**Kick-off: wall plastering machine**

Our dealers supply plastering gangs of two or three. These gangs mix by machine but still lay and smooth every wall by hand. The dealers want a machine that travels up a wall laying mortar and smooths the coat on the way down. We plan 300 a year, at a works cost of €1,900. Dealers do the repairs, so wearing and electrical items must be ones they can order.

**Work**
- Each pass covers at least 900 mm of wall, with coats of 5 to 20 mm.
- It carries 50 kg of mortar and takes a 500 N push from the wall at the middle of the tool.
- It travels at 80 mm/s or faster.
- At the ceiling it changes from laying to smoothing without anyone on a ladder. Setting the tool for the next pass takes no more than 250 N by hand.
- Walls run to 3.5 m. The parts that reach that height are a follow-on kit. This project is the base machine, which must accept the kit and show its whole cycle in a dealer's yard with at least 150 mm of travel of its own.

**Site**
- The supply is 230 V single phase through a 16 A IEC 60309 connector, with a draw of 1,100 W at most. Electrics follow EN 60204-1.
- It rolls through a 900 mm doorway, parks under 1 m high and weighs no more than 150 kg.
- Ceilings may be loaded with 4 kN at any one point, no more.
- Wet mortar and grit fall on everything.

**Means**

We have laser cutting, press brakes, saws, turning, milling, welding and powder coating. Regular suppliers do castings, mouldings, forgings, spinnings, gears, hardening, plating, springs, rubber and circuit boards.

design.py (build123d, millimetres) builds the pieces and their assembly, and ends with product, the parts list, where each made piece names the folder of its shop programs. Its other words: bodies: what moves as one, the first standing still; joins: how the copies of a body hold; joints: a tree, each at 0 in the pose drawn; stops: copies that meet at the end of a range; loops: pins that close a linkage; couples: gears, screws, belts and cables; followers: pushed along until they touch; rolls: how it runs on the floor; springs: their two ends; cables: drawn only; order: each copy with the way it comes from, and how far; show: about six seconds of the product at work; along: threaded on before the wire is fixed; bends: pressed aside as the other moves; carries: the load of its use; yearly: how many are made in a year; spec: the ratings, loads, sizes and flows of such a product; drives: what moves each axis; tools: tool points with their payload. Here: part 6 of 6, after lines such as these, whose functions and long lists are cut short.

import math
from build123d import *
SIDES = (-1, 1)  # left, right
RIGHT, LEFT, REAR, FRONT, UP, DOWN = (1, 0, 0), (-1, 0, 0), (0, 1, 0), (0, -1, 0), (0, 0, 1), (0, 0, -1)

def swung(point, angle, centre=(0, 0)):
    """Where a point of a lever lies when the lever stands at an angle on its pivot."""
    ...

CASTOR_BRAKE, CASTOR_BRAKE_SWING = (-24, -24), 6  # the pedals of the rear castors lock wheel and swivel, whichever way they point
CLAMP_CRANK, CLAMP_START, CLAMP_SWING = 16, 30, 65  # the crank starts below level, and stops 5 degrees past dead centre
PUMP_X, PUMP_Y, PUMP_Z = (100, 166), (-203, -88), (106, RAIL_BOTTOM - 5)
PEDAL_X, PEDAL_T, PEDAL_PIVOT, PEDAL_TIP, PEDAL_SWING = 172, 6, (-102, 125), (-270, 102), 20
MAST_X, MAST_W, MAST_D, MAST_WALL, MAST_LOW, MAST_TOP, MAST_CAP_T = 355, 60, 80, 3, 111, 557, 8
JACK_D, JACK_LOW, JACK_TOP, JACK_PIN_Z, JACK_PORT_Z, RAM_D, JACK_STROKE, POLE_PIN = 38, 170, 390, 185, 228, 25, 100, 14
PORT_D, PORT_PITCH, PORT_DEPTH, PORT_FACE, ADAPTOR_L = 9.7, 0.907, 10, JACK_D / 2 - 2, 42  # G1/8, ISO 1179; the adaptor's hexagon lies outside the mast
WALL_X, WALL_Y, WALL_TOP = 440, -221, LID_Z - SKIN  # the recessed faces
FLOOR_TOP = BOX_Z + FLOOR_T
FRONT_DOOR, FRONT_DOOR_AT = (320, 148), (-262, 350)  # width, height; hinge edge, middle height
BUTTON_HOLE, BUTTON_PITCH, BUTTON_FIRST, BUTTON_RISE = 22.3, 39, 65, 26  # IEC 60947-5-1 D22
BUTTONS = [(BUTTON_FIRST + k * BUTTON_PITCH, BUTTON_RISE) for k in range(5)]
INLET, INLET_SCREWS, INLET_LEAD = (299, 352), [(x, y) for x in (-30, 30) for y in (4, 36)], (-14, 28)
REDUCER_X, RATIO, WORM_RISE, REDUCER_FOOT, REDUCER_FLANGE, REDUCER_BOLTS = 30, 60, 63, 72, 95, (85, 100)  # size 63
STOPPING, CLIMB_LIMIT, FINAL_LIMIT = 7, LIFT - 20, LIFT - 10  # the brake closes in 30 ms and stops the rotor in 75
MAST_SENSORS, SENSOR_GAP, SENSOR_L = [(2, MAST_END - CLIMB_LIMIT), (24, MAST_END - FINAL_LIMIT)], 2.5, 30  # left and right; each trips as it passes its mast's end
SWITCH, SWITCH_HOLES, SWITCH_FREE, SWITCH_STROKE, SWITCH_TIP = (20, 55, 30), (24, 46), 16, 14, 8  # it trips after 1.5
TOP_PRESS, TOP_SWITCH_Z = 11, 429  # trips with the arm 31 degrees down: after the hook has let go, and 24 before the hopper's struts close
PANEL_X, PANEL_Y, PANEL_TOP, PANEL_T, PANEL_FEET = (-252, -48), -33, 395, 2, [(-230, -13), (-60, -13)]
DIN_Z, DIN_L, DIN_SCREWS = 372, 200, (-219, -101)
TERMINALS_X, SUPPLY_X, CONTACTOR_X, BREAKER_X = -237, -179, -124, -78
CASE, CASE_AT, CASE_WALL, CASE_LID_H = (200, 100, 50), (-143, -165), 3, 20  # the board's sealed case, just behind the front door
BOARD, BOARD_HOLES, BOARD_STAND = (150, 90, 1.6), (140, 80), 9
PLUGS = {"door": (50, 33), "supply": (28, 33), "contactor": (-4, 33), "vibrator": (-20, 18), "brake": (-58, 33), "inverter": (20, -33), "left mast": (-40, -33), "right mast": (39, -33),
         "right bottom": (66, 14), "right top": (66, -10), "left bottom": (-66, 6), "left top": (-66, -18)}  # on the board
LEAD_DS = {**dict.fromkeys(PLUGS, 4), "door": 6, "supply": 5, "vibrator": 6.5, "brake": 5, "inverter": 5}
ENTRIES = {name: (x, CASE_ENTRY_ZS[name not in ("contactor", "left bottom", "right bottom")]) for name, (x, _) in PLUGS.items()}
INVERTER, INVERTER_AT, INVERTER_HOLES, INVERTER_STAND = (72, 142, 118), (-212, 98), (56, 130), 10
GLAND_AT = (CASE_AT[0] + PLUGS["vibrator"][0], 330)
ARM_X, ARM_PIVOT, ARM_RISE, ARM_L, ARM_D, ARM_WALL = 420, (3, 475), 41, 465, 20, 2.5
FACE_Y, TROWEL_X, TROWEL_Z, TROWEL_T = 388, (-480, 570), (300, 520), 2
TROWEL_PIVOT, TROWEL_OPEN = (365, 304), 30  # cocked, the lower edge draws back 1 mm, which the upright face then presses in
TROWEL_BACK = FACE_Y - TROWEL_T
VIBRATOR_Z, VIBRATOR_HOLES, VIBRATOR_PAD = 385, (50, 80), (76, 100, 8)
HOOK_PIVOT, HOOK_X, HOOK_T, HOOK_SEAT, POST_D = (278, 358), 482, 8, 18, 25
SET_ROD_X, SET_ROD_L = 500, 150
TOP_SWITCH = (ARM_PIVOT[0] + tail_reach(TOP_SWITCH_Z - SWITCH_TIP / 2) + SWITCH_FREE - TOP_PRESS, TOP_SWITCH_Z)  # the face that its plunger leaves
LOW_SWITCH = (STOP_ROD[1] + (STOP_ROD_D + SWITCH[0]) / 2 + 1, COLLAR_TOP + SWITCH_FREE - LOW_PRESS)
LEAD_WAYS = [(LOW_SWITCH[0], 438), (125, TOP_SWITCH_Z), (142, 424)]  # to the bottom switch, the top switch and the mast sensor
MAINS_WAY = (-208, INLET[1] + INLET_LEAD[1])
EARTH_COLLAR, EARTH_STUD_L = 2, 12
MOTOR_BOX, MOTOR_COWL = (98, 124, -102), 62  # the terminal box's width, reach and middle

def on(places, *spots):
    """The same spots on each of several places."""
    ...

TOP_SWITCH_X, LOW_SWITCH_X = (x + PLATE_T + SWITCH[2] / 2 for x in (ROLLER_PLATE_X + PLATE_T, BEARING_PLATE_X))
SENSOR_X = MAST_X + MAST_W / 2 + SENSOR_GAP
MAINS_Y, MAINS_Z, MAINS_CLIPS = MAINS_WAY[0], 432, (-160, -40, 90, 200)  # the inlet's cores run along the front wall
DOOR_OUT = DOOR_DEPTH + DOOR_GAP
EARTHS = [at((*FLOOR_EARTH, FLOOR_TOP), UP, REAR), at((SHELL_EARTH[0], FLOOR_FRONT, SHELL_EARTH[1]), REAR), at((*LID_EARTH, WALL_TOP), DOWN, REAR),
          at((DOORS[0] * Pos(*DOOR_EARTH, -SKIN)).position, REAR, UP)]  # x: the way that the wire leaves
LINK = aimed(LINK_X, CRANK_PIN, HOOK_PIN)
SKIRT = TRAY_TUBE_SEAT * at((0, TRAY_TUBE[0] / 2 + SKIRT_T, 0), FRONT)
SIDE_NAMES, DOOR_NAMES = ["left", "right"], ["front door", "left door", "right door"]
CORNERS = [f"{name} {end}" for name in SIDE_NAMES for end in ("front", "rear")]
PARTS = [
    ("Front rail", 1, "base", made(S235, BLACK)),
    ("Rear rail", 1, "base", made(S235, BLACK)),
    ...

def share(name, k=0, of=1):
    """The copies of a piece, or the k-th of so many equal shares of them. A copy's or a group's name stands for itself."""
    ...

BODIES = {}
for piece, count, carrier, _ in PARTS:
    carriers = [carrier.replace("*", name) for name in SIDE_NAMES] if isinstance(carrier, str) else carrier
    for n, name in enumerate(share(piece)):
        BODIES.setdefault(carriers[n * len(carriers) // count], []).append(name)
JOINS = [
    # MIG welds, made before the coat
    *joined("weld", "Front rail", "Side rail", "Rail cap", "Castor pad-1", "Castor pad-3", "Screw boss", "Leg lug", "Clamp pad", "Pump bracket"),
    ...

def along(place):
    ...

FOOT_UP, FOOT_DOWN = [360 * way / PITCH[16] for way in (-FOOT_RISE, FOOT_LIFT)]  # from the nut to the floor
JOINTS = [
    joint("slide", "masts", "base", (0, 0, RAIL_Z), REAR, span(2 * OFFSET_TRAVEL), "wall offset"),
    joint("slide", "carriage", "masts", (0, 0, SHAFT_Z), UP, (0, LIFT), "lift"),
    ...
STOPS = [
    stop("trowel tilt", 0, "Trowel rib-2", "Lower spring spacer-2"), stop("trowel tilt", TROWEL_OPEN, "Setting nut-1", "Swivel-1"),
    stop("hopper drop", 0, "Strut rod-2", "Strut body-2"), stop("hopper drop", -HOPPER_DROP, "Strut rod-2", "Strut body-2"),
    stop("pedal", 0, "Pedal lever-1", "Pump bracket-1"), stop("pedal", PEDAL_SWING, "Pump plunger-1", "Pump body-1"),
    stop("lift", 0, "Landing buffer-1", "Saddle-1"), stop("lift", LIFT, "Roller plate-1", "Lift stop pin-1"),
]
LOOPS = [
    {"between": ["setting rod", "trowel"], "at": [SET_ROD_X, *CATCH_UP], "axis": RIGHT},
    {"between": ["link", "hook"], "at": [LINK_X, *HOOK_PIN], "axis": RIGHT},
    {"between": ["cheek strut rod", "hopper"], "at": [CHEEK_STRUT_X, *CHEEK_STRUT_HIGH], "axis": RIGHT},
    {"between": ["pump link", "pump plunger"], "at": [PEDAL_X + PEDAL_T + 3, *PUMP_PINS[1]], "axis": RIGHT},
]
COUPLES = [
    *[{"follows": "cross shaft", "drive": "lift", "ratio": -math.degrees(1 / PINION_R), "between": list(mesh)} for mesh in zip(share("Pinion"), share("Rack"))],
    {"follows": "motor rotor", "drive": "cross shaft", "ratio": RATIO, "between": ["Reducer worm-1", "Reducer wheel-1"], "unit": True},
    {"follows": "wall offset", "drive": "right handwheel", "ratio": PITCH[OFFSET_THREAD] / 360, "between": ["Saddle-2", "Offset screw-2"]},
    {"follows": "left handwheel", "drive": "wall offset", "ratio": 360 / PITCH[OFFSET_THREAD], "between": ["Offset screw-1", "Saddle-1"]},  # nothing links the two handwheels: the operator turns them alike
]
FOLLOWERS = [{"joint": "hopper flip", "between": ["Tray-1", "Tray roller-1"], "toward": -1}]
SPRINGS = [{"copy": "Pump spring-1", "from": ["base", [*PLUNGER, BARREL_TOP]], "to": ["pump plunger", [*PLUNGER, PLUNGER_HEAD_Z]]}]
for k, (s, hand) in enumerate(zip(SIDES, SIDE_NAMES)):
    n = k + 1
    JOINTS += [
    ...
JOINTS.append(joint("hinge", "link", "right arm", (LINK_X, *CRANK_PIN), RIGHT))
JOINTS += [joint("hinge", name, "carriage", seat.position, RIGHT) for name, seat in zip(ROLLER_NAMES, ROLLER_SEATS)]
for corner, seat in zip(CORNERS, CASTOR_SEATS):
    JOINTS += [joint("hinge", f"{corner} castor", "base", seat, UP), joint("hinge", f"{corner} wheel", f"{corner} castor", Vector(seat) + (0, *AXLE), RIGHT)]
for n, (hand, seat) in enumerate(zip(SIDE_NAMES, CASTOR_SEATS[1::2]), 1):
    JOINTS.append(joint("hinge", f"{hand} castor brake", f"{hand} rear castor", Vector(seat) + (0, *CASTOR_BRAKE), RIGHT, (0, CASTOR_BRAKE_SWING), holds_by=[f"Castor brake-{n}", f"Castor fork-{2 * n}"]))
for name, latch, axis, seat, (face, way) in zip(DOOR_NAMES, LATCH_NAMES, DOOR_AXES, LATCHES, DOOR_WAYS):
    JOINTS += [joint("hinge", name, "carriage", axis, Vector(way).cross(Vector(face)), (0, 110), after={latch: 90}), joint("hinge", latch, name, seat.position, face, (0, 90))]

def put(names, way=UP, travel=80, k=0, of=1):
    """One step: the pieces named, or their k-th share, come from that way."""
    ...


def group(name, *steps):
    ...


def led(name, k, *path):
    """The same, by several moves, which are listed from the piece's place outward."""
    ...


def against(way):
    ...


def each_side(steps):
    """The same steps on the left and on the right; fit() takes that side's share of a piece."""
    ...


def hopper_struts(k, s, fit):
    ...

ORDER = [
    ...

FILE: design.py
    put("Hook", RIGHT, 20), {**put("@setting rod", RIGHT), "turn": {"at": [SET_ROD_X, *HOOK_PIVOT], "axis": RIGHT, "angle": 15}}, put("Swivel clip", UP, 20),
    put("Catch screw", RIGHT, 45),
    *each_side(hopper_struts),
    group("link", put("Link sleeve"), put("Link nut-1", against(along(LINK))), put("Link nut-2", along(LINK)), put("Short link eye", against(along(LINK))), put("Long link eye", along(LINK))),
    *[{"put": [name], "path": [[38, 0, 0], [0, 0, 150]]} for name in ("Hook spacer-1", "@link", "Hook screw-1")], put("Crank screw", RIGHT),
    put("Cheek strut spacer-1", LEFT), put("Cheek strut body, Cheek strut rod", LEFT), put("Cheek strut screw-1", LEFT),
    group("bar", put("Cheek"), put("Cheek weld nut", RIGHT), put("Tray bar", RIGHT), put("Cheek washer", LEFT), put("Cheek screw", LEFT)),
    group("tray", put("Tray"), put("Tray tube", DOWN), put("Tray rib-1", LEFT), put("Tray rib-2", RIGHT), put("Tray bush-1", LEFT), put("Tray bush-2", RIGHT), put("@bar", LEFT, 1000),
          *[put(name, against(along(SKIRT))) for name in ("Tray skirt", "Skirt strip", "Skirt screw")], put("Skirt nut", along(SKIRT), 20)),
    put("@tray", UP, 450), put("Bar nut"), put("Bar plug", RIGHT),
    put("Cheek strut spacer-2", REAR, 30), led("Cheek strut screw-2", 0, (200, 0, 0), (0, -600, 0)), put("Cheek nut", LEFT),
]


# ======== Cables and hoses

def lead(d, colour, *route):
    """A cable through its corners, each rounded to 3.4 diameters. A body's name hands the points after it to that body."""
    body, corners = "carriage", []
    for entry in route:
        if isinstance(entry, str):
            body = entry
        else:
            corners.append((body, Vector(entry)))
    ways = [(b - a).normalized() for (_, a), (_, b) in zip(corners, corners[1:])]
    through = [(*corners[0], ways[0])]
    for (body, corner), before, after in zip(corners[1:], ways, ways[1:]):
        reach = 3.4 * d * math.tan(math.radians(before.get_angle(after) / 2))
        through += [(body, corner - before * reach, before), (body, corner + after * reach, after)]
    through.append((*corners[-1], ways[-1]))
    return {"d": d, "finish": f"{colour} rubber", "through": [[body, list(point), list(way)] for body, point, way in through]}


def run(start, *moves):
    """The corners of a route that goes from start along one axis at a time: "x", 120, "z", 430 and so on."""
    corners = [tuple(start)]
    for axis, value in zip(moves[::2], moves[1::2]):
        corners.append(tuple(value if name == axis else old for name, old in zip("xyz", corners[-1])))
    return corners


def plugged(name, colour, *moves, then=()):
    """A lead that rises from its plug on the board, leaves the case through the rear wall, and runs on."""
    (x, y), height = swung(PLUGS[name], 0, CASE_AT), FLOOR_TOP + ENTRIES[name][1]
    return lead(LEAD_DS[name], colour, *run((x, y, FLOOR_TOP + BOARD_STAND + BOARD[2]), "z", height, *moves), *then)


def terminal(x, height, s, second=False):
    """A wire's entry on top of a clip-on unit (s = 1), or under it. A second wire in the same clamp lies behind the first."""
    return x, PANEL_Y - (25 if s > 0 else 34) + 4 * second, DIN_Z + s * height / 2


LEAD_X, LEAD_Z = swung(INLET_LEAD, 0, INLET)
CONTACT_XS = {s: CONTACTOR_X + 9 - 4.5 * s for s in SIDES}  # the contactor's neutral and live poles: breaker and power supply below, inverter above
BLOCK_XS, BLOCK_Y, BLOCK_LOW = [FRONT_DOOR_AT[0] + x for x, _ in BUTTONS], WALL_Y - DOOR_OUT + 36, FRONT_DOOR_AT[1] + BUTTON_RISE - 19
TOP_ENTRY, LOW_ENTRY, WIRE_Y = TOP_SWITCH[0] + SWITCH[1], LOW_SWITCH[1] + SWITCH[1], terminal(0, 0, 1)[1]
INVERTER_TOP, VIBRATOR_Y, JACK_PORT_X = FLOOR_TOP + INVERTER_STAND + INVERTER[2], TROWEL_BACK - VIBRATOR_PAD[2] - 35, MAST_X - PORT_FACE - ADAPTOR_L
(_, LOW_WAY_Z), (TOP_WAY_Y, _), (SENSOR_WAY_Y, SENSOR_WAY_Z) = LEAD_WAYS
FLOOR_TAG, SHELL_TAG, LID_TAG, DOOR_TAG = [tuple(place.position) for place in on(EARTHS, Pos(20, 0, EARTH_COLLAR + 2.5))]
CABLES = [
    *[cable for s, colour in zip(SIDES, ("blue", "brown")) for cable in (
        lead(3, colour, *run((LEAD_X, WALL_Y - 3, LEAD_Z - 4 * s), "y", MAINS_Y, "x", 240 - 4 * s, "z", MAINS_Z - 4 * s, "x", BREAKER_X + 9 * s, "y", WIRE_Y), terminal(BREAKER_X + 9 * s, 84, 1)),
        lead(3, colour, *run(terminal(BREAKER_X + 9 * s, 84, -1), "z", 314 - 3 * s, "x", CONTACT_XS[s], "z", DIN_Z - 42)),
        lead(3, colour, *run(terminal(CONTACT_XS[s], 84, -1, second=True), "z", 312 + 3 * s, "x", SUPPLY_X + 7 * s, "z", DIN_Z - 45)),
        lead(3, colour, *run(terminal(CONTACT_XS[s], 84, 1), "z", 428, "y", 50 - 5 * s, "x", INVERTER_AT[0] + 14, "z", INVERTER_TOP)))],
    lead(3, "green", *run((LEAD_X, WALL_Y - 3, LEAD_Z), "y", MAINS_Y, "x", 240, "z", MAINS_Z, "x", TERMINALS_X + 10, "y", WIRE_Y), terminal(TERMINALS_X + 10, 62, 1)),
    lead(3, "green", *run(terminal(TERMINALS_X - 3, 62, 1), "z", 420, "y", 50, "z", INVERTER_TOP)),
    lead(3, "green", *run(terminal(TERMINALS_X + 10, 62, -1), "z", 310, "x", FLOOR_TAG[0], "z", FLOOR_TAG[2]), FLOOR_TAG),
    lead(3, "green", *run(terminal(TERMINALS_X - 10, 62, 1), "z", 430, "y", MAINS_Y, "z", MAINS_WAY[1], "x", -280), SHELL_TAG),
    lead(3, "green", *run(terminal(LID_TAG[0], 62, 1), "z", LID_TAG[2]), LID_TAG),
    lead(3, "green", *run(terminal(DOOR_TAG[0], 62, -1), "z", 328, "y", -150, "z", 370), "front door", (*DOOR_TAG[:2], 370), DOOR_TAG),
    lead(8, "black", *run((INVERTER_AT[0], 134, INVERTER_TOP), "z", 406, "x", REDUCER_X - MOTOR_BOX[1])),
    plugged("supply", "red", "y", -55, "x", SUPPLY_X + 27, "z", DIN_Z - 45),
    plugged("contactor", "grey", "y", -42, "z", 302, "x", CONTACTOR_X + 5, "z", DIN_Z - 42),
    plugged("inverter", "grey", "y", 70, "z", 345, "x", INVERTER_AT[0] + INVERTER[0] / 2),
    plugged("brake", "black", "y", -12, "z", 345, "x", -40, "y", -200, "x", REDUCER_X - 38),
    plugged("vibrator", "black", "y", 110, "z", GLAND_AT[1], "y", 304, then=[(GLAND_AT[0] - 50, 322, 310), "trowel", (GLAND_AT[0] - 50, VIBRATOR_Y, VIBRATOR_Z), (-75, VIBRATOR_Y, VIBRATOR_Z)]),
    plugged("door", "grey", "y", -3, "z", 442, "y", -140, "z", 330, "x", BLOCK_XS[0] - 5, then=["front door", (BLOCK_XS[0] - 5, BLOCK_Y - 2, 330), (BLOCK_XS[0] - 5, BLOCK_Y - 2, BLOCK_LOW)]),
    *[lead(4, "grey", "front door", *run((a + 5, BLOCK_Y, BLOCK_LOW), "z", BLOCK_LOW - 20, "x", b - 5, "z", BLOCK_LOW)) for a, b in zip(BLOCK_XS, BLOCK_XS[1:])],
    *[plugged(f"{hand} mast", "grey", *start, "y", SENSOR_WAY_Y, "x", s * 432, "z", z, "y", y, "x", s * (SENSOR_X + SENSOR_L))
      for s, hand, (y, z), start in zip(SIDES, SIDE_NAMES, MAST_SENSORS, [("y", -3, "z", SENSOR_WAY_Z), ("y", -25, "z", SENSOR_WAY_Z, "x", 205)])],
    plugged("left bottom", "grey", "y", -18, "z", LOW_WAY_Z, "y", LOW_SWITCH[0], "x", -LOW_SWITCH_X, "z", LOW_ENTRY),
    plugged("left top", "grey", "y", 0, "z", TOP_SWITCH_Z, "y", TOP_WAY_Y, "x", -TOP_SWITCH_X, "y", TOP_ENTRY),
    plugged("right bottom", "grey", "y", -12, "z", LOW_WAY_Z, "x", 190, "y", LOW_SWITCH[0], "x", LOW_SWITCH_X, "z", LOW_ENTRY),
    plugged("right top", "grey", "y", -20, "z", TOP_SWITCH_Z, "x", 200, "y", TOP_WAY_Y, "x", TOP_SWITCH_X, "y", TOP_ENTRY),
    lead(8, "black", "base", *run((150, PUMP_Y[1], 130), "y", -56, "z", JACK_PORT_Z), "masts", *run((150, 0, JACK_PORT_Z), "x", JACK_PORT_X)),
    lead(8, "black", "base", *run((118, PUMP_Y[1], 130), "y", -56, "z", 190), "masts", *run((118, 0, 190), "x", -110), *run((-160, 0, JACK_PORT_Z), "x", -JACK_PORT_X)),
]

product = {
    "name": "Rack-climbing wall plastering machine",
    "yearly": 300,
    "pieces": {name: what if "bought" in what else {"folder": name.lower().replace(" ", "_"), **what} for name, _, _, what in PARTS},
    "bodies": BODIES, "joins": JOINS, "joints": JOINTS, "stops": STOPS, "loops": LOOPS, "couples": COUPLES, "followers": FOLLOWERS, "springs": SPRINGS,
    "bends": [["Tray skirt-1", "Trowel plate-1"]],
    "rolls": {"along": REAR, "wheels": [[f"{corner} wheel", tyre] for corner, tyre in zip(CORNERS, share("Castor tyre"))]},
    # 5.1 N m x 60 x 0.6 would be 184 N m; the inverter's torque limit of 3.6 N m keeps to the reducer's 130, which is 3250 N at the racks
    "drives": [{"joint": "lift", "by": ["Motor housing-1", "Motor shaft-1"], "rated": 3200, "peak": 3250, "speed": 97, "brake": True}],
    "tools": [{"on": "Trowel plate-1", "at": [0, FACE_Y, sum(TROWEL_Z) / 2], "payload_kg": 50}],
    "carries": [{"on": ["Tray-1"], "newtons": 490}],
    # Rails:
    #   230 V, 16 A, from the inlet through the breaker (30 mA trip); 1.5 mm2 cores. Earth goes to the terminals, and from there to the inverter and to studs on floor, shell, lid and front door.
    #   230 V, 10 A, behind the contactor: the inverter alone. Its 3 x 230 V, 4.2 A, feed the lift motor (3.4 A) through 4 x 1.5 mm2.
    #   24 V, 4.2 A (2.3 A in work, the rest for the vibrator's start), from the power supply, which is fed ahead of the contactor; 2 x 0.75 mm2 to the board's fuse. The board makes its own 5 V.
    #   24 V behind the emergency stop and the final limit's relay K1: contactor coil (0.15 A), brake and vibrator. Either cuts all drives and lets the brake fall, without the controller.
    # Loads and inputs, each on a keyed plug of the board:
    #   brake, 0.85 A: the inverter's brake relay and transistor Q1 in series, 2 x 0.75 mm2. That relay closes only while the motor has current and nothing has tripped; a 47 V Zener diode makes the brake fall fast
    #   vibrator, 1.25 A: transistor Q2, 2 x 1 mm2 through the gland. Diode D11 keeps it from feeding the contactor and the brake as it runs down
    #   inverter's up and down inputs (optocouplers U3 and U4, their common through K1) and its brake relay: 5 x 0.34 mm2
    #   emergency stop, up, down, vibrate and stop buttons: 6 x 0.5 mm2 in a loop to the door, and on from block to block
    #   two top and two bottom limit switches: one input and 2 x 0.25 mm2 each;  left mast sensor: one input;  right mast sensor: the coil of K1; 3 x 0.25 mm2 each
    # A top switch or the left mast sensor ends the climb, and a bottom switch the descent, each by the brake; the controller's program is left out
    "cables": CABLES,
    "order": ORDER,
    "show": [
        {"move": {"roll": 150, "left wall stop": 60 * 360, "right wall stop": 60 * 360}, "seconds": 0.8},
        {"move": {f"{hand} {name}": swing for hand in SIDE_NAMES for name, swing in (("clamp lever", CLAMP_SWING), ("castor brake", CASTOR_BRAKE_SWING))}, "seconds": 0.3},
        {"move": {"right handwheel": 720}, "seconds": 0.4},
        {"move": {"left foot": FOOT_DOWN, "right foot": FOOT_DOWN}, "seconds": 0.4},
        {"move": {"left jack": JACK_STROKE, "right jack": JACK_STROKE, "pedal": PEDAL_SWING, "right arm": ARM_RISE}, "seconds": 0.8},
        {"move": {"trowel tilt": TROWEL_OPEN, "pedal": 0}, "seconds": 0.5},
        {"move": {"right arm": 0}, "seconds": 0.5},
        {"move": {"lift": CLIMB_LIMIT + STOPPING}, "seconds": 2},
        {"move": {"left arm": 32, "right arm": 32, "hopper drop": -88}, "seconds": 0.8},
        {"move": {"trowel tilt": 0}, "seconds": 0.3},
        {"move": {"lift": 0, "hopper drop": 0, "left arm": 0, "right arm": 0}, "seconds": 2},
    ],
    "spec": {"grams": 135000, "volts": 230, "watts": 1100,
             "loads": [{"on": "Trowel plate-1", "newtons": 500, "way": FRONT, "at": [0, FACE_Y, sum(TROWEL_Z) / 2]}, *[{"on": pole, "newtons": 3100, "way": DOWN} for pole in share("Inner pole")]]},
}
